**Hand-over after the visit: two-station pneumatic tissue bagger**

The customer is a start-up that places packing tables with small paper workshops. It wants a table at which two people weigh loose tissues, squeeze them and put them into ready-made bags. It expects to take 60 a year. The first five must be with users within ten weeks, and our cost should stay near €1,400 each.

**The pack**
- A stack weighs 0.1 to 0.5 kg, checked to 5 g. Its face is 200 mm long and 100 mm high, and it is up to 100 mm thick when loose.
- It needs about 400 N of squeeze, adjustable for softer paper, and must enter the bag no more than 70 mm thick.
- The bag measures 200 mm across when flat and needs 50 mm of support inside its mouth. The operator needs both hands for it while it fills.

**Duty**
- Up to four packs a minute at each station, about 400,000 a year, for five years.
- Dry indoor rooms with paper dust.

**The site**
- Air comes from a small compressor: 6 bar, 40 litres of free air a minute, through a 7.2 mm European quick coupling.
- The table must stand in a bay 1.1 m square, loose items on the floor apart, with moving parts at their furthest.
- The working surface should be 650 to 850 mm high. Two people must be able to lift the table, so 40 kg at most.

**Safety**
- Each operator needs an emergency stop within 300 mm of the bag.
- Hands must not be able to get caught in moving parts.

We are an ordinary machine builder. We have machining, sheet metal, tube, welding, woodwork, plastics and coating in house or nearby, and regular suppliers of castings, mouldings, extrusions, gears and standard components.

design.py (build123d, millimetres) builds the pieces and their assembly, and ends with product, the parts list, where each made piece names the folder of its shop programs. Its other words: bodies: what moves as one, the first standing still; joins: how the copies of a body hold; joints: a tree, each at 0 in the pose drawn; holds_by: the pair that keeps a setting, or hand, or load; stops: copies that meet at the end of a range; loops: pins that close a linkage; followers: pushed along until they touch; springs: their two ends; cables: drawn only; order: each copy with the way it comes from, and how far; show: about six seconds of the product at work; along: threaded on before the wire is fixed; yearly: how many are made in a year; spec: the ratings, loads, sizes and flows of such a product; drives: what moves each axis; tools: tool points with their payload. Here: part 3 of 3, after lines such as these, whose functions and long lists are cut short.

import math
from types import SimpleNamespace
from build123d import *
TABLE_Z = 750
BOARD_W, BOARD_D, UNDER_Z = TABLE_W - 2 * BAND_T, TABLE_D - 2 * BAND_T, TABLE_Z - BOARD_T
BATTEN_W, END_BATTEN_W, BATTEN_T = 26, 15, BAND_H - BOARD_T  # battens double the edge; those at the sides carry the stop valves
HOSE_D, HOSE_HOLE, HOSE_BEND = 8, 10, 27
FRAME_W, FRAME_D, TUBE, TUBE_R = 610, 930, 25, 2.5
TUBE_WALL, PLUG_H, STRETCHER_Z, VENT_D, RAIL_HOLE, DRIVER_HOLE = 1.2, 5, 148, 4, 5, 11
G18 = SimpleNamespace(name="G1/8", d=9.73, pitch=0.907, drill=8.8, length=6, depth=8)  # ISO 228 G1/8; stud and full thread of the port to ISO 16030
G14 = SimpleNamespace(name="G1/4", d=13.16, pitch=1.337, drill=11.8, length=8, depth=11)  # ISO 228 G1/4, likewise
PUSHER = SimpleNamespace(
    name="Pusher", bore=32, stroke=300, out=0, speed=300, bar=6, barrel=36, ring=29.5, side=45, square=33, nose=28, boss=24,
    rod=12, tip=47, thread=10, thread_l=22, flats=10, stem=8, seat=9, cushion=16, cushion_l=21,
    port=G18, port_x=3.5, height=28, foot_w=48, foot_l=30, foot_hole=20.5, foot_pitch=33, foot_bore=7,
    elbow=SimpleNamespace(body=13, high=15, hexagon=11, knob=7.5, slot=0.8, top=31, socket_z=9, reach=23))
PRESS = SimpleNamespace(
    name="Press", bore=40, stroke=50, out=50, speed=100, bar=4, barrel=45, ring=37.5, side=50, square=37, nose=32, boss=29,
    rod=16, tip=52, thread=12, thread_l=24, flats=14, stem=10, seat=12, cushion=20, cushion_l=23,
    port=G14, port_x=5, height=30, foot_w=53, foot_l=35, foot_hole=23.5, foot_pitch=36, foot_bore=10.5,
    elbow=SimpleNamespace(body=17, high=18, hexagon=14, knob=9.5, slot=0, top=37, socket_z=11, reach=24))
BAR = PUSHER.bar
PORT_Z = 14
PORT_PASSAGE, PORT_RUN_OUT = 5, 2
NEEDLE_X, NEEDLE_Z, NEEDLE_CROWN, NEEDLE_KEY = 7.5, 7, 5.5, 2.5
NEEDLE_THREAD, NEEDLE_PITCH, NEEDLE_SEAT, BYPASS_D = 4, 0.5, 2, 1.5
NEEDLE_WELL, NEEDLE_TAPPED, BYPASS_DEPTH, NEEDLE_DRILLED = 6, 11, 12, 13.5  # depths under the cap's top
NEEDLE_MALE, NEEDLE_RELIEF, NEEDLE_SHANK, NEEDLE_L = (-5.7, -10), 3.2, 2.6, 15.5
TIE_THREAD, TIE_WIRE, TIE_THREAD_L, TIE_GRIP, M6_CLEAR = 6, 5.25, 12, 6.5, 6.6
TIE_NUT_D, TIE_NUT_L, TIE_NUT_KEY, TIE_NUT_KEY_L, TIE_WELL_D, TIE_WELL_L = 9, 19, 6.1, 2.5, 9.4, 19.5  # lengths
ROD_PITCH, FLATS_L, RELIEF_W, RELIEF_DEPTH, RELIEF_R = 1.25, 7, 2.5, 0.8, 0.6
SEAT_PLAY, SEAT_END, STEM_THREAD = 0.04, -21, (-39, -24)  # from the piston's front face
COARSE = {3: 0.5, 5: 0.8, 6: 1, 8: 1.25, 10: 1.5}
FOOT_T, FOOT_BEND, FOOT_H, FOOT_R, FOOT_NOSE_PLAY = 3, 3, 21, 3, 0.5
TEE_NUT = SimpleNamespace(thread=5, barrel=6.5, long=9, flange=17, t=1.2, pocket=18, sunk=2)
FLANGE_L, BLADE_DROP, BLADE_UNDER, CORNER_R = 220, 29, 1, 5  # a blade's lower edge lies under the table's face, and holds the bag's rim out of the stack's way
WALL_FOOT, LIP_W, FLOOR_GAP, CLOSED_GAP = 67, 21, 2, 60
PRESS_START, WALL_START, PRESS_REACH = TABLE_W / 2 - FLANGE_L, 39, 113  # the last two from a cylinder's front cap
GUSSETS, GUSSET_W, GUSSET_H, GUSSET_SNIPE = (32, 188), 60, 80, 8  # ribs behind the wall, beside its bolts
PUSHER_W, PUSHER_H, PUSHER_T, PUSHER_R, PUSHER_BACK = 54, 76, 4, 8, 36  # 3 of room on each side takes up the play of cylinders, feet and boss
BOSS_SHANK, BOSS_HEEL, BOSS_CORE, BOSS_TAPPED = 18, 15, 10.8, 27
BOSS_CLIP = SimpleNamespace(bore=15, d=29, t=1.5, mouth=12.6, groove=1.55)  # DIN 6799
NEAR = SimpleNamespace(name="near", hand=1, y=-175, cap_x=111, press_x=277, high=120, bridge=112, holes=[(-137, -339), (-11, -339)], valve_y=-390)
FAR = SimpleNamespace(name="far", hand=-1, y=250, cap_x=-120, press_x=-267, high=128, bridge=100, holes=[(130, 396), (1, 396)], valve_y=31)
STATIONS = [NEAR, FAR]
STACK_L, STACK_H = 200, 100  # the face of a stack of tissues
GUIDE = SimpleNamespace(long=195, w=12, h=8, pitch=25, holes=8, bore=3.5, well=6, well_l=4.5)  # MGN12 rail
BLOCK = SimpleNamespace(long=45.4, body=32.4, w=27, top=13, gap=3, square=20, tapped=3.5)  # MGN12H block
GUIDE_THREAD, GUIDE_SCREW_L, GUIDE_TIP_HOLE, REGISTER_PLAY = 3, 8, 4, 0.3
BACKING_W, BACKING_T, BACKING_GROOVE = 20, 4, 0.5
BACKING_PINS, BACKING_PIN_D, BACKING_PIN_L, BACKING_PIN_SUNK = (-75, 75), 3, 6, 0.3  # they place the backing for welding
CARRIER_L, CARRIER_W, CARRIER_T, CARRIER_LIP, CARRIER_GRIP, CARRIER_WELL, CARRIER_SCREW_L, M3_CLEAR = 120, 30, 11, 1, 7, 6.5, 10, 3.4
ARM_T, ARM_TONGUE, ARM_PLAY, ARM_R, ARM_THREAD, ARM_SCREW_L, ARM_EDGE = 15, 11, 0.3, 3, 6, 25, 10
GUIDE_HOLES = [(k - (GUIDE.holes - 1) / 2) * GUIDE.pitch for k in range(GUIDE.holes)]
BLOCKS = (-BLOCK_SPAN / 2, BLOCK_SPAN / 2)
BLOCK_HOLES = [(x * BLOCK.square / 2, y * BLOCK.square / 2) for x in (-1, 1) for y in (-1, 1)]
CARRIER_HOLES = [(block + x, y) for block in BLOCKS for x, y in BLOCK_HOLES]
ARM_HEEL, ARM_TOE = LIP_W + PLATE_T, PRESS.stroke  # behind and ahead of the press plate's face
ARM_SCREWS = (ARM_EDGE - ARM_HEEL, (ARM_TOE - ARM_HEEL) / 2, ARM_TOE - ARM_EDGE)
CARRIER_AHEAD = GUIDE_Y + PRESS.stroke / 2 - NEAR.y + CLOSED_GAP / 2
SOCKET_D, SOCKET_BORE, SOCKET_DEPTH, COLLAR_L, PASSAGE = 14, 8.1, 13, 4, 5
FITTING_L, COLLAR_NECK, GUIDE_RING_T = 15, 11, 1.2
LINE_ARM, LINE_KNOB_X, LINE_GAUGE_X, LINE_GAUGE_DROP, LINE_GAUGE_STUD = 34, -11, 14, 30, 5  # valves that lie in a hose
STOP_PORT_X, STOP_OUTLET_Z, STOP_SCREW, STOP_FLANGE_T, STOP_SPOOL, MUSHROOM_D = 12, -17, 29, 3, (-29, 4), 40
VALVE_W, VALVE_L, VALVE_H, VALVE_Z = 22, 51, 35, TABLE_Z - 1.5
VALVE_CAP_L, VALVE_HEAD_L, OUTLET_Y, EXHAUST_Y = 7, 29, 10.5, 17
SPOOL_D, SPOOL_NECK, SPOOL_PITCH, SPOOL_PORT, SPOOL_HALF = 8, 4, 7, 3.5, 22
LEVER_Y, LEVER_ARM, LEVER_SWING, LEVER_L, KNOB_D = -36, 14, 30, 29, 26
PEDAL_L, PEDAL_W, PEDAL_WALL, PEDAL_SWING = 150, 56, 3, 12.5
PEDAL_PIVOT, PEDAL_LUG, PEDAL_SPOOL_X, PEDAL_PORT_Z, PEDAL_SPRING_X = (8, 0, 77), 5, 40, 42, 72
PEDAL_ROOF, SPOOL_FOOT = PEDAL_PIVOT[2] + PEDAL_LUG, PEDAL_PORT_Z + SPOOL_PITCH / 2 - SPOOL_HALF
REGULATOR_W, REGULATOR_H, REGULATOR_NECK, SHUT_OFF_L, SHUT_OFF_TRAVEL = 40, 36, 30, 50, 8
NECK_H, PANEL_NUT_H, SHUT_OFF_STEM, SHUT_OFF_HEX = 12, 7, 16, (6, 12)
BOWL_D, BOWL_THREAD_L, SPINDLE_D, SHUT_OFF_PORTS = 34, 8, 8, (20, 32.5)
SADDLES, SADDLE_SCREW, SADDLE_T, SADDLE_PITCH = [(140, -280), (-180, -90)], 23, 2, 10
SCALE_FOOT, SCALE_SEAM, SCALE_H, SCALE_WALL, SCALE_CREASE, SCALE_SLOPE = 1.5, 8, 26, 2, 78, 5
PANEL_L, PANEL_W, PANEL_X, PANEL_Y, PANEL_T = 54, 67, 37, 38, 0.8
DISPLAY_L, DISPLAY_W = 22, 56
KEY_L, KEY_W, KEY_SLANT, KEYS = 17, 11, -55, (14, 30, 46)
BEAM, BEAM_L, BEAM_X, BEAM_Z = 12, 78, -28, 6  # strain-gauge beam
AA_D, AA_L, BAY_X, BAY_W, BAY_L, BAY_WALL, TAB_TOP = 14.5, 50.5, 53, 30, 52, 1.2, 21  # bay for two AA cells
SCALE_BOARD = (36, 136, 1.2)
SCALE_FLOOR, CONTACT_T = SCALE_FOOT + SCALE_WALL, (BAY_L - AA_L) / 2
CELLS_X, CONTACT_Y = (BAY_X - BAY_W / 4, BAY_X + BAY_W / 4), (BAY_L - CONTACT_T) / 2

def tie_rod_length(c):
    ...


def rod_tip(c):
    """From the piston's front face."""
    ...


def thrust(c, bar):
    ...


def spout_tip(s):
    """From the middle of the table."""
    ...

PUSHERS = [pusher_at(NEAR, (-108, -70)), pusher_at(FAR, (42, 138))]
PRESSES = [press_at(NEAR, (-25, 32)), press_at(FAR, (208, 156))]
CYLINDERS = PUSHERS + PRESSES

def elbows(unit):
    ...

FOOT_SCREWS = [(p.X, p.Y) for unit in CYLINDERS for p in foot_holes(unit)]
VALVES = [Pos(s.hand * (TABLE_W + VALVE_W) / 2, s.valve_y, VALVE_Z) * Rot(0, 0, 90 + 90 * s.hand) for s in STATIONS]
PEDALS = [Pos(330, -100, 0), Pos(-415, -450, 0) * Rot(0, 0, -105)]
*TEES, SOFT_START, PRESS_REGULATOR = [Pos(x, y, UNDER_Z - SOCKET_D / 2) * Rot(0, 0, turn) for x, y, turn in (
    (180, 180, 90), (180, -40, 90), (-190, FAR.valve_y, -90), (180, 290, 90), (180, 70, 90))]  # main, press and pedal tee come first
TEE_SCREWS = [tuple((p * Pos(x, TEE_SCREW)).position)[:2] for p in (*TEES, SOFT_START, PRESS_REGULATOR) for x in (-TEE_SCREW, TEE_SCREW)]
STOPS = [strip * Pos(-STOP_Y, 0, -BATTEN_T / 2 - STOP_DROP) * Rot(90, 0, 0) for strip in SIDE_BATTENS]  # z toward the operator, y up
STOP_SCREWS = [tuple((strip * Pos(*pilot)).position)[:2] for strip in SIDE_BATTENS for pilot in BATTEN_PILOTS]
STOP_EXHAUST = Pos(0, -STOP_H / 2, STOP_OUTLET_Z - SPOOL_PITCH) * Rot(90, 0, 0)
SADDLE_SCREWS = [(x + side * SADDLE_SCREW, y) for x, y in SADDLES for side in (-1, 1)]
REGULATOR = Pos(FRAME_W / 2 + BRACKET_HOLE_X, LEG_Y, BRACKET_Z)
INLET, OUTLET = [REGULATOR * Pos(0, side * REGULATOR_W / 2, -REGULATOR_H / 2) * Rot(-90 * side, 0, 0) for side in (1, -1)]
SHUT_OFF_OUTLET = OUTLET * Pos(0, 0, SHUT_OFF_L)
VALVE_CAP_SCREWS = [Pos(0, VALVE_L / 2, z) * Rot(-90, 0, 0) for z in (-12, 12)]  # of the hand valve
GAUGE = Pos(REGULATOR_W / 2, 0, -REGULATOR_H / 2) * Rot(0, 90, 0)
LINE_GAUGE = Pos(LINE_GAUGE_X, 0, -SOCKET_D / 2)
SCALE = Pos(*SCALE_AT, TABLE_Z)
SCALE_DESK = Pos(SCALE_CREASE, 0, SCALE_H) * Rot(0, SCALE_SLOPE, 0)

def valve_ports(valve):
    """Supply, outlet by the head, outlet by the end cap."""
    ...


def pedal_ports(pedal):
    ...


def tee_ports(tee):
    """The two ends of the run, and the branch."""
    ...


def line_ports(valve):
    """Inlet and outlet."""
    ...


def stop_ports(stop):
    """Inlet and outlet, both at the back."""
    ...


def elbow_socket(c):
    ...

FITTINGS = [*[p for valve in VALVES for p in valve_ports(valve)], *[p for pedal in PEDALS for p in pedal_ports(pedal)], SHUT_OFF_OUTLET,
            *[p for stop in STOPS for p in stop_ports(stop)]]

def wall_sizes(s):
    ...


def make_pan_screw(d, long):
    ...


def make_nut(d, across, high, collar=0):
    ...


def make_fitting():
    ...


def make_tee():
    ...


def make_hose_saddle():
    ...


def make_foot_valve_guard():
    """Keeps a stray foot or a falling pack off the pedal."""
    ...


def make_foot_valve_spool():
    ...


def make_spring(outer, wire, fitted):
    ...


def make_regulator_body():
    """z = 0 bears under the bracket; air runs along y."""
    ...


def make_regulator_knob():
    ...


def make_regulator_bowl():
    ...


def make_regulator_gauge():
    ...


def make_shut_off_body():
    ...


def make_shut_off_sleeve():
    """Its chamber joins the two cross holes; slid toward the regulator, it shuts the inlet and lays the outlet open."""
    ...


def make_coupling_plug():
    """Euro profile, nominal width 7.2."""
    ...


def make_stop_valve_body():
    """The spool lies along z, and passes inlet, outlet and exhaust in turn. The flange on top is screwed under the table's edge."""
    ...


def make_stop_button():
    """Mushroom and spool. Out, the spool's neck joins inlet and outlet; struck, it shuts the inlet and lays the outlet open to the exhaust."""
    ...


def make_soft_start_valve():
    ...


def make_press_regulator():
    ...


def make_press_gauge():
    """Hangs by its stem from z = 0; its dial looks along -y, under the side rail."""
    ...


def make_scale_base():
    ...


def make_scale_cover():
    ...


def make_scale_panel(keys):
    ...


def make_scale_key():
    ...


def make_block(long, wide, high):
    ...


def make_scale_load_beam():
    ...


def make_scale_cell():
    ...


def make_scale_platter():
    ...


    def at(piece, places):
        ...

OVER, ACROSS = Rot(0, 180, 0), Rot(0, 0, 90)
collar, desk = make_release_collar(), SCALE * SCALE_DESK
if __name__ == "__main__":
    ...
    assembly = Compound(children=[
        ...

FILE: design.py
        *at(make_foot_valve_guard(), PEDALS),  # Foot valve guard
        *at(make_foot_valve_spool(), [p * Pos(PEDAL_SPOOL_X, 0, SPOOL_FOOT + SPOOL_HALF) for p in PEDALS]),  # Foot valve spool
        *at(make_spring(7, 0.7, SPOOL_FOOT - PEDAL_WALL), [p * Pos(PEDAL_SPOOL_X, 0, PEDAL_WALL) for p in PEDALS]),  # Spool spring
        *at(make_spring(18, 1.6, PEDAL_ROOF - PEDAL_WALL), [p * Pos(PEDAL_SPRING_X, 0, PEDAL_WALL) for p in PEDALS]),  # Pedal spring
        *at(make_stop_valve_body(), STOPS),  # Stop valve body
        *at(make_stop_button(), STOPS),  # Stop button
        *at(make_pan_screw(4.2, 25), [Pos(x, y, UNDER_Z - BATTEN_T - STOP_FLANGE_T) * OVER for x, y in STOP_SCREWS]),  # Stop valve screw
        SOFT_START * make_soft_start_valve(),  # Soft-start valve-1
        *at(collar, line_ports(SOFT_START)),  # Soft-start collar
        PRESS_REGULATOR * make_press_regulator(),  # Press regulator-1
        PRESS_REGULATOR * LINE_GAUGE * make_press_gauge(),  # Press gauge-1
        *at(collar, line_ports(PRESS_REGULATOR)),  # Press regulator collar
        *at(make_fitting(), FITTINGS),  # Fitting
        *at(collar, [p * Pos(0, 0, FITTING_L) for p in FITTINGS]),  # Fitting collar
        *at(make_tee(), TEES),  # Tee
        *at(collar, [p for tee in TEES for p in tee_ports(tee)]),  # Tee collar
        *at(make_pan_screw(2.9, 25), [Pos(x, y, UNDER_Z - SOCKET_D) * OVER for x, y in TEE_SCREWS]),  # Tee screw
        *at(make_hose_saddle(), [Pos(x, y, UNDER_Z) for x, y in SADDLES]),  # Hose saddle
        *at(make_pan_screw(2.9, 16), [Pos(x, y, UNDER_Z - SADDLE_T) * OVER for x, y in SADDLE_SCREWS]),  # Saddle screw
        REGULATOR * make_regulator_body(),  # Regulator body-1
        REGULATOR * make_regulator_knob(),  # Regulator knob-1
        REGULATOR * Pos(0, 0, -REGULATOR_H) * make_regulator_bowl(),  # Regulator bowl-1
        REGULATOR * GAUGE * make_regulator_gauge(),  # Regulator gauge-1
        REGULATOR * Pos(0, 0, FOOT_T) * make_nut(REGULATOR_NECK, 36, PANEL_NUT_H),  # Panel nut-1
        OUTLET * make_shut_off_body(),  # Shut-off body-1
        OUTLET * make_shut_off_sleeve(),  # Shut-off sleeve-1
        INLET * make_coupling_plug(),  # Coupling plug-1

        SCALE * make_scale_base(),  # Scale base-1
        SCALE * make_scale_cover(),  # Scale cover-1
        SCALE * make_scale_platter(),  # Scale platter-1
        SCALE * Pos(BEAM_X, 0, BEAM_Z + BEAM / 2) * make_scale_load_beam(),  # Scale load beam-1
        *at(make_scale_cell(), [SCALE * Pos(x, 0, SCALE_FLOOR + AA_D / 2) * Rot(turn, 0, 0) for x, turn in zip(CELLS_X, (90, -90))]),  # Scale cell
        SCALE * Pos(BAY_X, 0, SCALE_FOOT) * make_block(BAY_W, BAY_L, SCALE_WALL),  # Scale door-1
        SCALE * Pos(BAY_X, CONTACT_Y, SCALE_FLOOR) * make_block(BAY_W, CONTACT_T, AA_D),  # Scale contact strip-1
        *at(make_block(AA_D / 2, CONTACT_T, TAB_TOP - SCALE_FLOOR), [SCALE * Pos(x, -CONTACT_Y, SCALE_FLOOR) for x in CELLS_X]),  # Scale terminal
        desk * make_scale_panel(True),  # Scale key panel-1
        desk * make_scale_panel(False),  # Scale display panel-1
        desk * Pos(PANEL_X, -PANEL_Y, -SCALE_WALL) * make_block(DISPLAY_L, DISPLAY_W, 1.6),  # Scale display-1
        desk * Pos(PANEL_X, 0, -SCALE_WALL) * OVER * make_block(*SCALE_BOARD),  # Scale board-1
        desk * Pos(PANEL_X, KEYS[0], -SCALE_WALL) * make_scale_key(),  # Scale power key-1
        *at(make_scale_key(), [desk * Pos(PANEL_X, y, -SCALE_WALL) for y in KEYS[1:]]),  # Scale key
    ])


# ================================================================ product
UP, DOWN = (0, 0, 1), (0, 0, -1)
GREY, DARK, FRAME, BLUE, WHITE = "#7d8b94 paint", "#39434f paint", "#24272a paint", "#4a5fd0 plastic", "#dde6f0 plastic"
HAND_VALVE = "hand lever valve 5/2 G1/4 with detent, 8 bar (4H210-08)"

FOOT_VALVE = "foot valve 5/2 G1/4 with spring return and guard, 8 bar (4F210-08G)"
FILTER = "filter-regulator G1/4 with gauge, 0.5 to 8.5 bar (AFR2000)"
SHUT_OFF = "venting hand slide valve 3/2 G1/4, male inlet, 10 bar (HSV-08)"
STOP_VALVE = "emergency stop valve 3/2 G1/4, normally open, latching mushroom with key release, 8 bar"
SOFT_STARTER = "in-line soft-start valve with free return flow, push-in for 8 mm hose, 3 to 10 bar"
REDUCER = "in-line relieving regulator with gauge and free return flow, push-in for 8 mm hose, 1 to 8 bar"
STRAIGHT, TEE = "straight push-in fitting G1/4 for 8 mm hose", "push-in tee for 8 mm hose"
LINEAR_GUIDE = f"profile rail guide size {GUIDE.w}, rail {GUIDE.long} long with two long sealed ball blocks, greased (MGN12H)"
KITCHEN_SCALE = "digital kitchen scale 10 kg x 1 g, self-contained (SF-400)"


def made(name, material, finish, **more):
    return {name: {"folder": name.lower().replace(" ", "_"), "material": material, "finish": finish, **more}}


def bought(what, material, finish, grams, **more):
    return {"bought": what, "material": material, "finish": finish, "grams": grams, **more}


def spot(place, *local):
    return list((place * Pos(*local)).position)


def heading(place, *local):
    return list((place * Pos(*local)).position - place.position)


def thread(male, d, pitch, z0, z1, place=Pos()):
    return {"male": male, "d": d, "pitch": pitch, "from": spot(place, 0, 0, z0), "to": spot(place, 0, 0, z1)}


def pipe_stud(g):
    return thread(True, g.d, g.pitch, 0, -g.length)


def pipe_port(g, place):
    return thread(False, g.d, g.pitch, 0, -g.length - PORT_RUN_OUT, place)


def copies(name, k, count):
    """The k-th set of so many copies."""
    return [f"{name}-{k * count + n + 1}" for n in range(count)]


def put(names, way=None, travel=40):
    names = [names] if isinstance(names, str) else names
    return {"put": names, "from": list(way), "travel": travel} if way else {"put": names}


def cylinder_parts(c):
    """What one bought cylinder holds. Of each part: copies, material, finish, grams in the bores 32 and 40, and threads."""
    top, tip, seal = c.side / 2, rod_tip(c), ("rubber NBR", "black rubber")

    def cap_threads(side):
        return [thread(False, c.port.d, c.port.pitch, 0, -c.port.depth, Pos(-side * c.port_x, top, PORT_Z) * Rot(-90, 0, 0)),
                thread(False, NEEDLE_THREAD, NEEDLE_PITCH, -NEEDLE_WELL, -NEEDLE_TAPPED, Pos(side * NEEDLE_X, top, NEEDLE_Z) * Rot(-90, 0, 0))]

    return {
        "front cap": (1, "aluminium A380", DARK, (134, 165), cap_threads(1)),
        "rear cap": (1, "aluminium A380", DARK, (110, 130), cap_threads(-1)),
        "barrel": (1, "aluminium 6063-T6", "aluminium", (195, 79), []),
        "tie rod": (4, "mild steel S235", "zinc steel", (64, 21), [thread(True, TIE_THREAD, 1, z, z + TIE_THREAD_L) for z in (0, tie_rod_length(c) - TIE_THREAD_L)]),
        "sleeve nut": (8, "cold-heading steel C10C", "zinc steel", (5, 5), [thread(False, TIE_THREAD, 1, 0, TIE_NUT_L - TIE_NUT_KEY_L)]),
        "bush": (1, "sintered bronze", "bronze", (6, 8), []),  # filled with oil
        "rod": (1, "steel C45", "chrome", (345, 222), [thread(True, c.thread, ROD_PITCH, tip, tip - c.thread_l + RELIEF_W), thread(True, c.stem, COARSE[c.stem], *STEM_THREAD)]),
        "piston": (1, "aluminium 6061-T6", "aluminium", (39, 62), []),
        "cushion sleeve": (1, "aluminium 6061-T6", "aluminium", (5, 7), []),
        "cushion nut": (1, "aluminium 6061-T6", "aluminium", (8, 13), [thread(False, c.stem, COARSE[c.stem], 0, c.cushion_l)]),
        "cushion needle": (2, "brass C360", "brass", (1.5, 1.5), [thread(True, NEEDLE_THREAD, NEEDLE_PITCH, *NEEDLE_MALE)]),
        "wear ring": (1, "acetal (POM)", "white plastic", (1.5, 2), []),
        "piston seal": (2, *seal, (1.3, 1.7), []),
        "cushion seal": (2, *seal, (0.7, 0.8), []),
        "rod seal": (1, *seal, (1.1, 1.4), []),
        "stem ring": (1, *seal, (0.1, 0.1), []),
        "barrel ring": (2, *seal, (0.2, 0.3), []),
        "needle ring": (2, *seal, (0.1, 0.1), []),
    }


def cylinder_pieces(c):
    n, size = c.name, (32, 40).index(c.bore)
    cylinder = f"double-acting tie-rod air cylinder {c.bore} x {c.stroke}, cushioned, greased for life, 10 bar (SC{c.bore}x{c.stroke})"
    throttle = f"meter-out throttle elbow {c.port.name} for 8 mm hose"
    return {
        **{f"{n} {part}": bought(cylinder, material, finish, grams[size], threads=threads) for part, (_, material, finish, grams, threads) in cylinder_parts(c).items()},
        f"{n} foot bracket": bought(f"foot bracket for tie-rod cylinders (LB-{c.bore})", "mild steel S235", "zinc steel", (45, 53)[size]),
        f"{n} throttle stem": bought(throttle, "brass C360", "nickel", 2 * c.elbow.body - 10, threads=[pipe_stud(c.port)]),
        f"{n} throttle body": bought(throttle, "PBT-GF30", "black plastic", 4),
        f"{n} throttle ring": bought(throttle, "zinc", "nickel", 0.5),
        f"{n} throttle collar": bought(throttle, "acetal (POM)", BLUE, 0.4),
    }


def moving(k, unit):
    """All that rides on a piston rod."""
    n, i, station = unit.c.name, k % 2, STATIONS[k % 2].name.title()
    inside = [f"{n} {piece}-{i + 1}" for piece in ("rod", "piston", "cushion sleeve", "cushion nut", "wear ring", "stem ring")] + copies(f"{n} piston seal", i, 2)
    if unit.c is PUSHER:
        return [*inside, f"Pusher plate-{i + 1}", *copies("Pusher lock nut", i, 2)]
    return [*inside, f"{station} press plate-1", f"{station} bridge-1", *[f"{piece}-{i + 1}" for piece in ("Bridge rib", "Rod boss", "Boss clip", "Guide arm", "Guide carrier")],
            *copies("Guide block", i, len(BLOCKS)), *copies("Carrier screw", i, len(CARRIER_HOLES)), *copies("Arm screw", i, len(ARM_SCREWS))]


def cylinder_order(k, unit):
    """The cylinder gets its feet, elbows and plate on the bench, and is screwed to the table."""
    c, i, name, out, back = unit.c, k % 2, unit.joint, unit.way, [-v for v in unit.way]
    station = STATIONS[i].name.title()
    screws = copies("Bracket pan screw", 0, 4) if unit is CYLINDERS[-1] else copies("Bracket screw", k, 4)

    def two(piece):
        return copies(f"{c.name} {piece}", i, 2)

    if c is PUSHER:
        steps, plate = [], [put(two("lock nut")[0], out), put(f"Pusher plate-{i + 1}", out), put(two("lock nut")[1], out)]
        placing, last = [put(f"@{name} cylinder", UP, 150)], []
    else:
        hand = STATIONS[i].hand
        steps = [{"group": f"{name} plate", "steps": [put(f"{station} press plate-1"), put(f"Guide arm-{i + 1}", DOWN), put(f"Bridge rib-{i + 1}", back), put(f"{station} bridge-1", back)]}]
        plate = [put(f"Rod boss-{i + 1}", out), put(f"@{name} plate", out), put(f"Boss clip-{i + 1}", (-hand, 0, 0), 150)]
        placing = [{"put": [f"@{name} cylinder"], "path": [[0, -ARM_TOE, 0], [0, 0, 200]]}, put(copies("Shear sleeve", i, 4), UP, 150)]
        last = [{"put": copies("Arm screw", i, len(ARM_SCREWS)), "path": [[hand * 35, 0, 0], [0, 0, -20], [hand * 170, 0, 0]]}]
    steps.append({"group": f"{name} cylinder", "steps": [
        put([copy for part, (count, *_) in cylinder_parts(c).items() for copy in copies(f"{c.name} {part}", i, count)]),
        put(two("foot bracket"), DOWN), put(screws[:2], out, 130), put(screws[2:], back),
        *[put([two(f"throttle {piece}")[e] for piece in ("stem", "body", "ring", "collar")], UP) for e in (0, 1)], *plate]})
    washers = [{"put": copies("Wide washer", k, 4)[e::2], "path": [heading(unit.at, side * 25, 0, 0), [0, 0, 150]]} for e, side in enumerate((-1, 1))]
    return [*steps, *placing, *washers, put(copies("Foot screw", k, 4), UP, 150), *last]


def side_rail_order(i, s):
    return [{"group": f"{s.name} backing", "steps": [put(f"Guide backing-{i + 1}"), put(copies("Backing pin", i, len(BACKING_PINS)), (-s.hand, 0, 0))]},
            {"group": f"{s.name} side rail", "steps": [put(f"Side rail-{i + 1}"), put(f"@{s.name} backing", (s.hand, 0, 0))]}]


def guide_order(i, s):
    """On the coated frame, before the top goes on; the blocks are run on to the rail from their keepers."""
    side = (s.hand, 0, 0)
    return [put(f"Guide rail-{i + 1}", side, 80), put(copies("Guide screw", i, GUIDE.holes), side, 80), put(copies("Guide block", i, len(BLOCKS)), (0, s.hand, 0), GUIDE.long + 5),
            put(f"Guide carrier-{i + 1}", side, 80), put(copies("Carrier screw", i, len(CARRIER_HOLES)), side, 80)]


def fitting_order(first, count):
    return [put([f"Fitting-{k + 1}", f"Fitting collar-{k + 1}"], heading(FITTINGS[k], 0, 0, 1)) for k in range(first, first + count)]


def station_order(i, s):
    """The fixed wall and the three valves."""
    side = (s.hand, 0, 0)
    return [
        {"group": f"{s.name} wall", "steps": [put(f"{s.name.title()} wall-1"), put(copies("Gusset", i, len(GUSSETS)), (0, 1, 0), 80)]},
        put(f"@{s.name} wall", UP, 150), put(copies("Wall bolt", i, 4), UP, 160), put(copies("Wall washer", i, 4), DOWN), put(copies("Wall nut", i, 4), DOWN),
        {"group": f"{s.name} hand valve", "steps": [put([f"Hand valve {piece}-{i + 1}" for piece in ("body", "cap", "head", "spool", "lever", "knob")]),
                                                    *fitting_order(3 * i, 3), put(copies("Silencer", i, 2), DOWN)]},
        put(f"@{s.name} hand valve", side, 120), put(copies("Valve screw", i, 2), side, 120),
        {"group": f"{s.name} stop valve", "steps": [put([f"Stop valve body-{i + 1}", f"Stop button-{i + 1}"]), *fitting_order(13 + 2 * i, 2), put(f"Silencer-{i + 5}", DOWN)]},
        put(f"@{s.name} stop valve", DOWN, 80), put(copies("Stop valve screw", i, 2), DOWN, 80),
        {"group": f"{s.name} foot valve", "steps": [
            put([f"{piece}-{i + 1}" for piece in ("Foot valve base", "Foot valve pedal", "Foot valve guard", "Foot valve spool", "Spool spring", "Pedal spring")]),
            *fitting_order(6 + 3 * i, 3)]},
        put(f"@{s.name} foot valve", side, 200)]


def valve_joints(i, s):
    valve, pedal = VALVES[i], PEDALS[i]
    return [
        {"name": f"{s.name} lever", "type": "hinge", "on": "table", "moves": f"{s.name} lever", "at": spot(valve, -LEVER_ARM, LEVER_Y, 0), "axis": DOWN,
         "range": [0, LEVER_SWING], "holds_by": [f"Hand valve head-{i + 1}", f"Hand valve lever-{i + 1}"]},  # by the valve's own undrawn detent
        {"name": f"{s.name} hand spool", "type": "slide", "on": "table", "moves": f"{s.name} hand spool", "at": spot(valve, 0, 0, 0),
         "axis": heading(valve, 0, -1, 0), "range": [0, SPOOL_PITCH]},
        {"name": f"{s.name} pedal", "type": "hinge", "on": "table", "moves": f"{s.name} pedal", "at": spot(pedal, *PEDAL_PIVOT),
         "axis": heading(pedal, 0, 1, 0), "range": [0, PEDAL_SWING]},
        {"name": f"{s.name} foot spool", "type": "slide", "on": "table", "moves": f"{s.name} foot spool", "at": spot(pedal, PEDAL_SPOOL_X, 0, PEDAL_PORT_Z),
         "axis": DOWN, "range": [0, SPOOL_PITCH + 0.1]},
        {"name": f"{s.name} stop", "type": "slide", "on": "table", "moves": f"{s.name} stop", "at": spot(STOPS[i], 0, 0, STOP_OUTLET_Z), "axis": heading(STOPS[i], 0, 0, -1),
         "range": [0, SPOOL_PITCH], "holds_by": [f"Stop valve body-{i + 1}", f"Stop button-{i + 1}"]}]  # by the valve's own undrawn latch


def flows():
    """Air passages inside the near station's valves and the shut-off valve."""
    def flow(inlet, outlet, **valve):
        return {"of": "air", "bar": BAR, "in": spot(inlet, 0, 0, -2), "out": spot(outlet, 0, 0, -2), "bore": 1.5, **valve}

    (supply, opening, closing), (feed, push, back) = valve_ports(VALVES[0]), pedal_ports(PEDALS[0])
    return [flow(INLET, SHUT_OFF_OUTLET, open={"shut-off": 0}, shut={"shut-off": SHUT_OFF_TRAVEL}),
            flow(*stop_ports(STOPS[0]), open={"near stop": 0}, shut={"near stop": SPOOL_PITCH}),
            flow(stop_ports(STOPS[0])[1], STOPS[0] * STOP_EXHAUST, open={"near stop": SPOOL_PITCH}, shut={"near stop": 0}),
            flow(supply, closing, open={"near lever": 0}, shut={"near lever": LEVER_SWING}),
            flow(supply, opening, open={"near lever": LEVER_SWING}, shut={"near lever": 0}),
            flow(feed, push, open={"near pedal": PEDAL_SWING}, shut={"near pedal": 0}),
            flow(feed, back, open={"near pedal": 0}, shut={"near pedal": PEDAL_SWING})]


def squeeze_loads(s, unit):
    """With the press regulator wide open: a stack in the middle of the channel, the part of it that covers the wall's blade,
    and the part that lies between the press's rod and the spout's tip."""
    full, wall, plate, up = thrust(PRESS, BAR), f"{s.name.title()} wall-1", f"{s.name.title()} press plate-1", STACK_H / 2 - PRESS.height
    arm, blade = spout_tip(s) - abs(s.press_x), wall_sizes(s).long - FLANGE_L
    return [{"on": on, "newtons": round(full * long / STACK_L), "way": [0, way, 0], "at": spot(unit.at, -s.hand * along, up, PRESS_REACH + CLOSED_GAP * (way > 0))}
            for on, way, long, along in ((plate, -1, arm, arm / 2), (wall, 1, blade, arm - blade / 2), (wall, 1, STACK_L, 0), (plate, -1, STACK_L, 0))]


def hose(start, way_points, end):
    """From one push-in socket to another. A way point is (x, y, z), or (x, y, z, direction) where a hole or clip guides the hose."""
    def socket(place, sense):
        return [(*spot(place, 0, 0, z), heading(place, 0, 0, sense)) for z in (1 - SOCKET_DEPTH, COLLAR_L + 1)][::sense]

    points, through = [*socket(start, 1), *way_points, *socket(end, -1)], []
    for k, p in enumerate(points):
        here = Vector(p[:3])
        way = Vector(p[3]) if len(p) > 3 else (here - Vector(points[k - 1][:3])).normalized() + (Vector(points[k + 1][:3]) - here).normalized()
        through.append(["table", list(here), list(way.normalized())])
    return {"d": HOSE_D, "finish": "#f04a1c plastic", "through": through}


def hoses():
    """Polyurethane hose, 8 x 5."""
    sockets = [p * Pos(0, 0, FITTING_L) for p in FITTINGS]
    near_valve, far_valve, near_pedal, far_pedal = [sockets[k:k + 3] for k in range(0, 12, 3)]
    near_stop, far_stop = sockets[13:15], sockets[15:]
    main_tee, press_tee, pedal_tee = [tee_ports(tee) for tee in TEES]
    soft_start, press_regulator = line_ports(SOFT_START), line_ports(PRESS_REGULATOR)
    near_pusher, far_pusher, near_press, far_press = [[e * elbow_socket(u.c) for e in elbows(u)] for u in CYLINDERS]
    floor = HOSE_D / 2 + 1

    def hole(s, k):
        return [(*s.holes[k], z, DOWN) for z in (TABLE_Z, UNDER_Z - 2)]

    def bow(socket, toward):
        """A quarter circle from the level direction `toward` down into an upright socket."""
        way, mouth = Vector(*toward, 0).normalized(), Vector(spot(socket, 0, 0, COLLAR_L + 1))
        return [(*(mouth + (way * (math.sin(a) - 1) + Vector(UP) * math.cos(a)) * HOSE_BEND), way * math.cos(a) + Vector(DOWN) * math.sin(a))
                for a in map(math.radians, (0, 30, 60))]

    def saddle(s, lane):
        x, y = SADDLES[STATIONS.index(s)]
        return [(x + lane * SADDLE_PITCH, y + s.hand * along, UNDER_Z - SADDLE_PITCH / 2, (0, s.hand, 0)) for along in (-8, 8)]

    return [
        # supply
        hose(sockets[12], [(315, 200, 600), (240, 30, 620), (212, -50, 670), (238, -91, 692)], near_stop[0]),
        hose(near_stop[1], [(200, -120, 680), (60, -80, 620), (-100, 30, 605), (-215, 92, 672)], far_stop[0]),
        hose(far_stop[1], [(-200, 150, 675), (-80, 270, 705), (50, 340, 715), (135, 378, 722), (172, 362, 725)], soft_start[0]),
        hose(soft_start[1], [], main_tee[0]),
        hose(main_tee[1], [], press_regulator[0]),
        hose(press_regulator[1], [], press_tee[0]),
        hose(press_tee[1], [(225, -200, 690), (290, -335, 665), (352, -384, 655)], near_valve[0]),
        hose(press_tee[2], [(0, -42, 708), (-120, -52, 680), (-200, -45, 672), (-280, 0, 664), (-345, 26, 658)], far_valve[0]),
        hose(main_tee[2], [(-20, 175, 705), (-155, 130, 712)], pedal_tee[1]),
        hose(pedal_tee[2], [(-90, 22, 724), (-35, -45, 724), (-28, -160, 700), (-50, -290, 625), (-45, -400, 468), (-66, -400, 345), (-64, -400, 245), (-9, -400, 200), (63, -400, 257),
                           (97, -400, 372), (112, -390, 520), (125, -355, 670), *saddle(NEAR, -1), (135, -205, 660), (160, -140, 250), (225, -114, 70)], near_pedal[0]),
        hose(pedal_tee[0], [*saddle(FAR, -1), (-186, -160, 660), (-140, -150, 300), (-118, -195, 45), (-124, -312, floor, (-1, -8, 0)),
                          (-128, -416, 16, (0, -1, 0)), (-168, -456, 16, (-1, 0, 0)),
                          (-208, -416, 12, (0, 1, 0)), (-245, -342, floor), (-312, -320, 12), (-385, -348, 30)], far_pedal[0]),
        # presses: front port, rear port
        hose(near_press[0], bow(near_valve[1], (2, -1)), near_valve[1]),
        hose(near_press[1], bow(near_valve[2], (3, 1)), near_valve[2]),
        hose(far_press[0], [(-318, 65, 822), (-352, 43, 827, (-3, -2, 0)), (-376, 27, 815, (-6, -4, -7))], far_valve[1]),
        hose(far_press[1], bow(far_valve[2], (-2, 1)), far_valve[2]),
        # pushers: rear port, front port
        hose(near_pusher[1], [(-222, -274, 808), (-180, -314, 799), (-148, -334, 780), *hole(NEAR, 0), (-136, -375, 620), (-131, -415, 500), (-110, -415, 364),
                              (-60, -415, 277), (1, -415, 248), (71, -415, 287), (133, -415, 387), (172, -405, 510), (160, -355, 670), *saddle(NEAR, 1),
                              (166, -200, 660), (195, -95, 250), (238, -86, 58)], near_pedal[1]),
        hose(near_pusher[0], [(50, -275, 808), (18, -314, 799), (-4, -334, 779), *hole(NEAR, 1), (-16, -368, 580), (-18, -385, 429), (1, -385, 316),
                              (64, -385, 242), (124, -385, 282), (136, -385, 380), (136, -378, 520), (140, -352, 670), *saddle(NEAR, 0),
                              (149, -205, 660), (190, -125, 250), (250, -98, 86)], near_pedal[2]),
        hose(far_pusher[1], [(203, 309, 808), (164, 350, 799), (139, 384, 780), *hole(FAR, 0), (95, 355, 670), (-70, 130, 660), (-155, -25, 705),
                             *saddle(FAR, 1), (-160, -160, 660), (-90, -90, 330), (-35, -50, 90), (8, -160, floor, (0, -1, 0)),
                             (6, -400, floor), (-70, -505, floor), (-160, -420, floor), (-172, -335, floor), (-205, -280, floor), (-270, -252, floor),
                             (-342, -276, floor + 3), (-382, -360, 16)], far_pedal[1]),
        hose(far_pusher[0], [(-59, 305, 808), (-27, 349, 799), (-6, 384, 780), *hole(FAR, 1), (-20, 350, 670), (-105, 135, 660), (-168, -23, 705),
                             *saddle(FAR, 0), (-173, -160, 660), (-104, -90, 330), (-50, -50, 90), (-6, -160, floor, (0, -1, 0)),
                             (-6, -398, floor), (-70, -493, floor), (-149, -418, floor), (-160, -332, floor), (-197, -271, floor), (-270, -240, floor + 2),
                             (-350, -268, 25), (-385, -360, 48)], far_pedal[2]),
    ]


def scale_leads():
    """From the two cell terminals and the strain-gauge bridge to the underside of the scale's board."""
    def lead(d, colour, y, *points):
        pad = SCALE * SCALE_DESK * Pos(PANEL_X - SCALE_BOARD[0] / 3, y, -SCALE_WALL - SCALE_BOARD[2])
        return {"d": d, "finish": f"{colour} plastic", "through": [*[["table", spot(SCALE, *p), list(Vector(way).normalized())] for p, way in points], ["table", spot(pad, 0, 0, 0), (0.8, 0, 0.6)]]}

    return [lead(1, "red", -8, ((CELLS_X[0], -CONTACT_Y, TAB_TOP - 0.5), (1, 1, 0)), ((SCALE_CREASE, -8, TAB_TOP - 1), (4, 0, -1))),
            lead(1, "black", -16, ((CELLS_X[1], -CONTACT_Y, TAB_TOP - 0.5), (1, 1, 0)), ((SCALE_CREASE, -16, TAB_TOP - 1), (4, 0, -1))),
            lead(2, "white", PANEL_Y, ((BEAM_X - BEAM, BEAM / 2, BEAM_Z + BEAM / 2), (0, 1, 0)), ((0, PANEL_Y, BEAM_Z), (1, 0, 0)), ((SCALE_CREASE, PANEL_Y, BEAM_Z), (1, 0, 0)))]


product = {
    "name": "Two-station pneumatic tissue bagger",
    "yearly": 60,
    "pieces": {
        **{k: v for name in ("Frame post", "Cross rail", "Side rail", "Stretcher", "Spine") for k, v in made(name, "mild steel S235", FRAME).items()},
        **made("Regulator bracket", "mild steel S235", FRAME),
        "Tube plug": bought(f"ribbed plug for square tube {TUBE} x {TUBE_WALL}", "LDPE", "black plastic", 5),
        **made("Table top", "MDF", "cherry"),  # the board is sold faced with wood-grain melamine
        **made("Side batten", "MDF", "MDF"),
        **made("End batten", "MDF", "MDF"),
        **{k: v for name in ("End band", "Right band", "Left band") for k, v in made(name, "ABS", "#c4c8c4 plastic").items()},
        "Top screw": {"bought": "TAPPING 4.2x16"},
        **{k: v for name in ("Near wall", "Far wall", "Near press plate", "Far press plate") for k, v in made(name, "structural steel S355", GREY).items()},
        **{k: v for name in ("Gusset", "Near bridge", "Far bridge", "Bridge rib") for k, v in made(name, "mild steel S235", GREY).items()},
        **made("Rod boss", "mild steel S235", "zinc steel", threads=[thread(False, PRESS.thread, ROD_PITCH, 0, BOSS_TAPPED)]),
        "Boss clip": bought(f"E-clip DIN 6799, size {BOSS_CLIP.bore}", "spring steel", "blackened steel", 4.6),
        **made("Guide arm", "structural steel S355", GREY),
        **made("Guide backing", "mild steel S235", FRAME, threads=[thread(False, GUIDE_THREAD, COARSE[GUIDE_THREAD], 0, BACKING_GROOVE - BACKING_T, Pos(x, 0)) for x in GUIDE_HOLES]),
        **made("Guide carrier", "aluminium 6061-T6", "aluminium", threads=[thread(False, ARM_THREAD, COARSE[ARM_THREAD], CARRIER_T, 0, Pos(x - CARRIER_AHEAD, 0)) for x in ARM_SCREWS]),
        "Guide rail": bought(LINEAR_GUIDE, "stainless steel 440C", "steel", 127),
        "Guide block": bought(LINEAR_GUIDE, "stainless steel 440C", "steel", 54, threads=[thread(False, GUIDE_THREAD, COARSE[GUIDE_THREAD], 0, -BLOCK.tapped, Pos(x, y)) for x, y in BLOCK_HOLES]),
        "Backing pin": {"bought": f"ISO2338 {BACKING_PIN_D}x{BACKING_PIN_L}"},
        "Guide screw": {"bought": f"ISO4762 M{GUIDE_THREAD}x{GUIDE_SCREW_L}"},
        "Carrier screw": {"bought": f"ISO4762 M{GUIDE_THREAD}x{CARRIER_SCREW_L}"},
        "Arm screw": {"bought": f"ISO4762 M{ARM_THREAD}x{ARM_SCREW_L}"},
        **made("Pusher plate", "mild steel S235", "#a3adb2 paint"),
        "Wall bolt": {"bought": "ISO7380 M6x35"},
        "Wall washer": bought("wide washer ISO 7094, 6.6 x 22 x 2", "mild steel S235", "zinc steel", 5.4),
        "Wall nut": {"bought": "ISO7040 M6"},
        "Pusher lock nut": {"bought": "ISO4035 M10x1.25"},
        **cylinder_pieces(PUSHER),
        **cylinder_pieces(PRESS),
        "Bracket screw": {"bought": "ISO7380 M6x14", "finish": "blackened steel"},
        "Bracket pan screw": {"bought": "ISO7045 M6x14", "finish": "zinc steel"},
        "Tee nut": bought("four-prong tee nut M5 x 9", "steel DC01", "zinc steel", 3, threads=[thread(False, TEE_NUT.thread, COARSE[TEE_NUT.thread], -TEE_NUT.t, TEE_NUT.long - TEE_NUT.t)]),
        "Shear sleeve": bought("steel spacer sleeve 5.3 x 10 x 10", "free-cutting steel 11SMnPb30", "zinc steel", 4.4),
        "Wide washer": bought("fender washer 5.3 x 22 x 1.5", "mild steel S235", "zinc steel", 4.2),
        "Foot screw": {"bought": "ISO7380 M5x20", "finish": "blackened steel"},
        "Hand valve body": bought(HAND_VALVE, "aluminium A380", "#d5d9dc paint", 85, threads=[
            *[thread(False, 3, 0.5, 0, -3.2, p) for p in VALVE_CAP_SCREWS],
            *[pipe_port(G14, p) for p in valve_ports(Pos())], *[pipe_port(G18, Pos(0, y, -VALVE_H / 2) * Rot(180, 0, 0)) for y in (-EXHAUST_Y, EXHAUST_Y)]]),
        "Hand valve cap": bought(HAND_VALVE, "aluminium A380", "black paint", 14, threads=[thread(True, 3, 0.5, 0, -3, p) for p in VALVE_CAP_SCREWS]),  # one with its two screws
        "Hand valve head": bought(HAND_VALVE, "aluminium A380", "black paint", 58),
        "Hand valve spool": bought(HAND_VALVE, "aluminium 6061-T6", "aluminium", 6),
        "Hand valve lever": bought(HAND_VALVE, "steel C45", "chrome", 10, threads=[thread(True, 6, 1, -LEVER_L, 10 - LEVER_L, Rot(0, 90, 0))]),
        "Hand valve knob": bought(HAND_VALVE, "bakelite", "black plastic", 12, threads=[thread(False, 6, 1, 0, 10)]),
        "Silencer": bought("sintered silencer G1/8", "sintered bronze", "bronze", 9, threads=[pipe_stud(G18)]),
        "Valve screw": {"bought": "TAPPING 3.5x45"},
        "Foot valve base": bought(FOOT_VALVE, "aluminium A380", "#8f9c8c paint", 520, threads=[pipe_port(G14, p) for p in pedal_ports(Pos())]),
        "Foot valve pedal": bought(FOOT_VALVE, "aluminium A380", "#8f9c8c paint", 125),
        "Foot valve guard": bought(FOOT_VALVE, "PP", "#e0b020 plastic", 190),
        "Foot valve spool": bought(FOOT_VALVE, "aluminium 6061-T6", "aluminium", 4),
        "Spool spring": bought(FOOT_VALVE, "spring steel", "steel", 1),
        "Pedal spring": bought(FOOT_VALVE, "spring steel", "steel", 10),
        "Stop valve body": bought(STOP_VALVE, "aluminium A380", "#e0b020 paint", 150, threads=[*[pipe_port(G14, p) for p in stop_ports(Pos())], pipe_port(G18, STOP_EXHAUST)]),
        "Stop button": bought(STOP_VALVE, "acetal (POM)", "#c0281e plastic", 22),
        "Stop valve screw": {"bought": "TAPPING 4.2x25"},
        "Soft-start valve": bought(SOFT_STARTER, "PBT-GF30", "black plastic", 30),
        "Soft-start collar": bought(SOFT_STARTER, "acetal (POM)", BLUE, 0.4),
        "Press regulator": bought(REDUCER, "PBT-GF30", "black plastic", 40, threads=[thread(False, LINE_GAUGE_STUD, 0.8, 0, 4.5, LINE_GAUGE)]),
        "Press gauge": bought(REDUCER, "ABS", "black plastic", 15, threads=[thread(True, LINE_GAUGE_STUD, 0.8, 0, 4)]),
        "Press regulator collar": bought(REDUCER, "acetal (POM)", BLUE, 0.4),
        "Fitting": bought(STRAIGHT, "brass C360", "nickel", 18, threads=[pipe_stud(G14)]),
        "Fitting collar": bought(STRAIGHT, "acetal (POM)", BLUE, 0.4),
        "Tee": bought(TEE, "PBT-GF30", "black plastic", 14),
        "Tee collar": bought(TEE, "acetal (POM)", BLUE, 0.4),
        "Tee screw": {"bought": "TAPPING 2.9x25"},
        "Hose saddle": bought("saddle clip for three 8 mm hoses", "PA6", "black plastic", 2),
        "Saddle screw": {"bought": "TAPPING 2.9x16"},
        "Regulator body": bought(FILTER, "aluminium A380", "#d5d9dc paint", 140, threads=[
            pipe_port(G18, GAUGE), thread(False, SPINDLE_D, 1, -3, NECK_H), thread(False, BOWL_D, 1.5, -REGULATOR_H, BOWL_THREAD_L - REGULATOR_H),
            thread(True, REGULATOR_NECK, 1.5, 0, NECK_H), *[pipe_port(G14, REGULATOR.inverse() * p) for p in (INLET, OUTLET)]]),
        "Regulator knob": bought(FILTER, "acetal (POM)", "black plastic", 25, threads=[thread(True, SPINDLE_D, 1, 0, NECK_H)]),
        "Regulator bowl": bought(FILTER, "PC", "clear", 20, threads=[thread(True, BOWL_D, 1.5, 0, BOWL_THREAD_L)]),
        "Regulator gauge": bought(FILTER, "ABS", "black plastic", 45, threads=[pipe_stud(G18)]),
        "Panel nut": bought("panel nut M30 x 1.5", "acetal (POM)", "black plastic", 4, threads=[thread(False, REGULATOR_NECK, 1.5, 0, PANEL_NUT_H)]),
        "Shut-off body": bought(SHUT_OFF, "brass C360", "nickel", 75, threads=[pipe_stud(G14), pipe_port(G14, Pos(0, 0, SHUT_OFF_L))]),
        "Shut-off sleeve": bought(SHUT_OFF, "aluminium 6061-T6", "#c0281e paint", 22),
        "Coupling plug": bought("quick coupling plug NW 7.2, G1/4", "brass C360", "nickel", 20, threads=[pipe_stud(G14)]),
        "Scale base": bought(KITCHEN_SCALE, "ABS", WHITE, 120),
        "Scale cover": bought(KITCHEN_SCALE, "ABS", WHITE, 80),
        "Scale platter": bought(KITCHEN_SCALE, "ABS", WHITE, 45),
        "Scale load beam": bought(KITCHEN_SCALE, "aluminium 6061-T6", "aluminium", 26),
        "Scale key panel": bought(KITCHEN_SCALE, "PC", "#8a99a4 plastic", 3),
        "Scale display panel": bought(KITCHEN_SCALE, "PC", "#a2b0b8 plastic", 2),
        "Scale display": bought(KITCHEN_SCALE, "glass", "#788a86 plastic", 5),
        "Scale board": bought(KITCHEN_SCALE, "FR4", "green plastic", 12),
        "Scale cell": bought(KITCHEN_SCALE, "steel DC01", "nickel", 23),
        "Scale door": bought(KITCHEN_SCALE, "ABS", WHITE, 3),
        "Scale contact strip": bought(KITCHEN_SCALE, "spring steel", "nickel", 2),
        "Scale terminal": bought(KITCHEN_SCALE, "spring steel", "nickel", 0.7),
        "Scale power key": bought(KITCHEN_SCALE, "ABS", "#d880a8 plastic", 0.4),
        "Scale key": bought(KITCHEN_SCALE, "ABS", "#6480b8 plastic", 0.4),
    },
    "bodies": {
        "table": [],  # it also takes the foot valves, which lie loose on their hoses and are set where the operators stand
        **{unit.joint: moving(k, unit) for k, unit in enumerate(CYLINDERS)},
        **{f"{s.name} {body}": [f"{piece}-{i + 1}" for piece in pieces] for i, s in enumerate(STATIONS) for body, pieces in (
            ("lever", ("Hand valve lever", "Hand valve knob")), ("hand spool", ("Hand valve spool",)), ("pedal", ("Foot valve pedal",)), ("foot spool", ("Foot valve spool",)),
            ("stop", ("Stop button",)))},
        "shut-off": ["Shut-off sleeve-1"],
    },
    "joins": [
        # MIG welds, powder-coated afterwards; gussets and guide backings are stitched, each guide arm is welded round its notch and across the bridge, each rib from the spout's side to web, flange and bridge, and the plates' faces and the bridges' edges are dressed flush
        *[[f"{rail}-{k // 2 + 1}", f"Frame post-{k + 1}", "weld"] for rail in ("Cross rail", "Stretcher") for k in range(4)],
        *[[f"Side rail-{k % 2 + 1}", f"Cross rail-{k // 2 + 1}", "weld"] for k in range(4)],
        *[[f"Guide backing-{k}", f"Side rail-{k}", "weld"] for k in (1, 2)],
        *[["Spine-1", stretcher, "weld"] for stretcher in copies("Stretcher", 0, 2)],
        ["Regulator bracket-1", "Frame post-4", "weld"],
        *[[gusset, f"{s.name.title()} wall-1", "weld"] for i, s in enumerate(STATIONS) for gusset in copies("Gusset", i, len(GUSSETS))],
        *[[f"{piece}-{i + 1}", f"{s.name.title()} {plate}-1", "weld"] for i, s in enumerate(STATIONS) for piece in ("Guide arm", "Bridge rib") for plate in ("press plate", "bridge")],
        *[[f"{s.name.title()} bridge-1", f"{s.name.title()} press plate-1", "weld"] for s in STATIONS],
        *[[f"Tube plug-{k}", f"Frame post-{k}", "press"] for k in range(1, 5)],  # they grip by soft ribs, drawn plain
        *[[strip, "Table top-1", "glue"] for strip in (*copies("Side batten", 0, 2), *copies("End batten", 0, 2), *copies("End band", 0, 2), "Right band-1", "Left band-1")],
        *[[nut, "Table top-1", "press"] for nut in copies("Tee nut", 0, len(FOOT_SCREWS))],
        *[[pin, f"Guide backing-{i + 1}", "press"] for i in (0, 1) for pin in copies("Backing pin", i, len(BACKING_PINS))],
        *[[f"Boss clip-{k}", f"Rod boss-{k}", "snap"] for k in (1, 2)],
        ["Scale base-1", "Table top-1", "rests"],
    ],
    # Cushion needles, throttle knobs and the knobs of regulators and soft start are set once; they and the scale's keys are drawn fixed
    # A pusher also turns with its round rod by 5 degrees, until it touches the top or the wall
    # Over the table's edge the blades stop a pusher at 9 degrees; its heel may hang 3 under the table's face, and the two ramps still lift it.
    # The profile rail under the top takes a press plate's moments and side load, and the rod only pushes and pulls. The boss's float is drawn fixed
    # The channels are open, and nothing interlocks a pusher with its press.
    "joints": [
        *[{"name": u.joint, "type": "slide", "on": "table", "moves": u.joint, "at": spot(u.at, 0, 0, 0), "axis": u.way, "range": [-u.c.out, u.c.stroke - u.c.out]} for u in CYLINDERS],
        *[joint for i, s in enumerate(STATIONS) for joint in valve_joints(i, s)],
        {"name": "shut-off", "type": "slide", "on": "table", "moves": "shut-off", "at": spot(OUTLET, 0, 0, SHUT_OFF_L / 2), "axis": heading(OUTLET, 0, 0, -1),
         "range": [0, SHUT_OFF_TRAVEL], "holds_by": ["Shut-off body-1", "Shut-off sleeve-1"]},  # by the drag of its own undrawn O-rings
    ],
    "stops": [{"joint": u.joint, "at": end, "between": [f"{u.c.name} piston-{k % 2 + 1}", f"{u.c.name} {cap} cap-{k % 2 + 1}"]}
              for k, u in enumerate(CYLINDERS) for cap, end in (("rear", -u.c.out), ("front", u.c.stroke - u.c.out))],
    "loops": [{"between": [f"{s.name} hand spool", f"{s.name} lever"], "type": "slot", "at": spot(valve, 0, LEVER_Y, 0), "axis": UP, "along": [1, 0, 0]}
              for s, valve in zip(STATIONS, VALVES)],
    "followers": [{"joint": f"{s.name} foot spool", "between": [f"Foot valve spool-{i + 1}", f"Foot valve pedal-{i + 1}"], "toward": -1} for i, s in enumerate(STATIONS)],
    "springs": [{"copy": f"{spring}-{i + 1}", "from": ["table", spot(PEDALS[i], x, 0, PEDAL_WALL)], "to": [f"{s.name} {body}", spot(PEDALS[i], x, 0, z)]}
                for i, s in enumerate(STATIONS) for spring, body, x, z in (("Pedal spring", "pedal", PEDAL_SPRING_X, PEDAL_ROOF), ("Spool spring", "foot spool", PEDAL_SPOOL_X, SPOOL_FOOT))],

    # Double-acting cylinders: 482 N at each pusher on 6 bar; 502 N at each press on the 4 bar of its own regulator, and 753 N if that is opened wide.
    # At a friction of 0.35 on both faces, a stack that takes the whole 502 N needs 351 N, so the pusher moves any stack: keep the presses at two thirds of the supply.
    # They draw back with 414 and 422 N, and their seals take about a tenth either way
    "drives": [{"joint": u.joint, "by": [f"{u.c.name} barrel-{k % 2 + 1}", f"{u.c.name} piston-{k % 2 + 1}"], "rated": thrust(u.c, u.c.bar), "peak": thrust(u.c, BAR), "speed": u.c.speed}
               for k, u in enumerate(CYLINDERS)],
    "tools": [*[{"on": f"Pusher plate-{i + 1}", "at": spot(u.at, 0, 15, PUSHER_BACK + PUSHER_T), "payload_kg": 0.5} for i, u in enumerate(PUSHERS)],
              *[{"on": f"{s.name.title()} press plate-1", "at": spot(u.at, 0, 0, PRESS_REACH), "payload_kg": 0.5} for s, u in zip(STATIONS, PRESSES)]],
    # The machine's only supply is compressed air, 6 bar and about 40 l/min.
    # Coupling plug > filter-regulator > venting shut-off valve > near stop valve > far stop valve > soft-start valve > main tee.
    # Main tee > press regulator, 4 bar > press tee > each hand valve > two throttle elbows > press cylinder.
    # Main tee > pedal tee > each foot valve > two throttle elbows > pusher cylinder.
    # Either mushroom shuts the supply, empties all four drives back through regulator and soft start, and stays in until its key frees it.
    # The soft start then refills them through a needle up to half the pressure, so that an emptied cylinder creeps to its end.
    # As drawn the hand valves feed the presses' rear ports, and the released pedals the pushers' front ports.
    # The scale stands alone: two AA cells, 3 V and 5 mA, feed its board, which reads the beam's bridge through one four-core lead.
    "cables": [*hoses(), *scale_leads()],
    # Rod bosses and the screws of feet, brackets and guides get thread adhesive, and each pipe stud has its own sealing ring; neither is drawn
    # Soft start, main tee, press regulator and press tee are pushed on to their three short hoses before they are screwed under the top.
    # A boss is screwed home against its rod's flats. The arm screws are tightened with the press plate on 2 mm shims; the other hoses are pushed in last
    "order": [
        *[step for i, s in enumerate(STATIONS) for step in side_rail_order(i, s)],
        put("Frame post-1"), put(["Cross rail-1", "Stretcher-1"], (1, 0, 0)), put("Frame post-2", (1, 0, 0)),
        *[put(f"@{s.name} side rail", (0, 1, 0)) for s in STATIONS], put("Spine-1", (0, 1, 0)), put(["Cross rail-2", "Stretcher-2"], (0, 1, 0)),
        put("Frame post-3", (-1, 0, 0)), put("Frame post-4", (1, 0, 0)), put("Regulator bracket-1", (1, 0, 0)), put(copies("Tube plug", 0, 4), DOWN),
        *[step for i, s in enumerate(STATIONS) for step in guide_order(i, s)],
        {"group": "top", "steps": [put("Table top-1"), put(copies("Tee nut", 0, len(FOOT_SCREWS)), DOWN),
                                   put(copies("Side batten", 0, 2), DOWN), put(copies("End batten", 0, 2), DOWN),
                                   put("Right band-1", (1, 0, 0)), put("Left band-1", (-1, 0, 0)), put("End band-1", (0, -1, 0)), put("End band-2", (0, 1, 0))]},
        put("@top", UP),
        *[{"put": copies("Top screw", k, 2), "path": [[0, 0, -50], [0, side * 120, 0]]} for k, side in enumerate((-1, 1))],
        *[{"put": copies("Top screw", k + 1, 4), "path": [[0, 0, -50], [side * 150, 0, 0]]} for k, side in enumerate((-1, 1))],
        *[put([f"Tee-{k + 1}", *copies("Tee collar", k, 3)], DOWN) for k in range(3)],
        put(["Soft-start valve-1", *copies("Soft-start collar", 0, 2)], DOWN), put(["Press regulator-1", "Press gauge-1", *copies("Press regulator collar", 0, 2)], DOWN),
        put(copies("Tee screw", 0, len(TEE_SCREWS)), DOWN, 80),
        put(copies("Hose saddle", 0, 2), DOWN), put(copies("Saddle screw", 0, 4), DOWN),
        {"group": "air set", "steps": [put([f"Regulator {piece}-1" for piece in ("body", "knob", "bowl", "gauge")]), put("Coupling plug-1", (0, 1, 0)),
                                       put(["Shut-off body-1", "Shut-off sleeve-1"], (0, -1, 0)), *fitting_order(12, 1)]},
        {"put": ["@air set"], "path": [[0, 0, -55], [120, 0, 0]]}, {"put": ["Panel nut-1"], "path": [[0, 0, 50], [120, 0, 0]]},
        *[step for i, s in enumerate(STATIONS) for step in station_order(i, s)],
        *[step for k, unit in enumerate(CYLINDERS) for step in cylinder_order(k, unit)],
        put([f"Scale {piece}-1" for piece in ("base", "cover", "platter", "load beam", "key panel", "display panel", "display", "board", "power key", "door", "contact strip")]
            + [copy for piece in ("key", "cell", "terminal") for copy in copies(f"Scale {piece}", 0, 2)], UP, 150),
    ],
    "show": [
        {"move": {"near lever": LEVER_SWING, "far lever": LEVER_SWING}, "seconds": 0.3},
        {"move": {"near press": -PRESS.stroke, "far press": -PRESS.stroke}, "seconds": 0.7},
        {"move": {"near lever": 0, "far lever": 0}, "seconds": 0.3},
        {"move": {"near press": 0, "far press": 0}, "seconds": 0.8},
        {"move": {"near pedal": PEDAL_SWING}, "seconds": 0.2},
        {"move": {"near pusher": PUSHER.stroke}, "seconds": 1.2},
        {"move": {"near pedal": 0, "far pedal": PEDAL_SWING}, "seconds": 0.2},
        {"move": {"near pusher": 0, "far pusher": PUSHER.stroke}, "seconds": 1.2},
        {"move": {"far pedal": 0}, "seconds": 0.2},
        {"move": {"far pusher": 0}, "seconds": 1.2},
    ],
    "spec": {
        "grams": 32000,
        "flows": flows(),
        "mates": [["Regulator body-1", "G1/4"]],  # the air line meets the NW 7.2 plug in this port
        # The stack spreads these loads over its face
        "loads": [*[{"in": f"{c.name} barrel-1", "bar": 8} for c in (PUSHER, PRESS)],
                  *[load for s, u in zip(STATIONS, PRESSES) for load in squeeze_loads(s, u)],
                  *[{"on": f"Pusher plate-{i + 1}", "newtons": thrust(PUSHER, BAR), "way": heading(u.at, 0, 0, -1), "at": spot(u.at, 0, 12, PUSHER_BACK + PUSHER_T)} for i, u in enumerate(PUSHERS)]],
    },
}
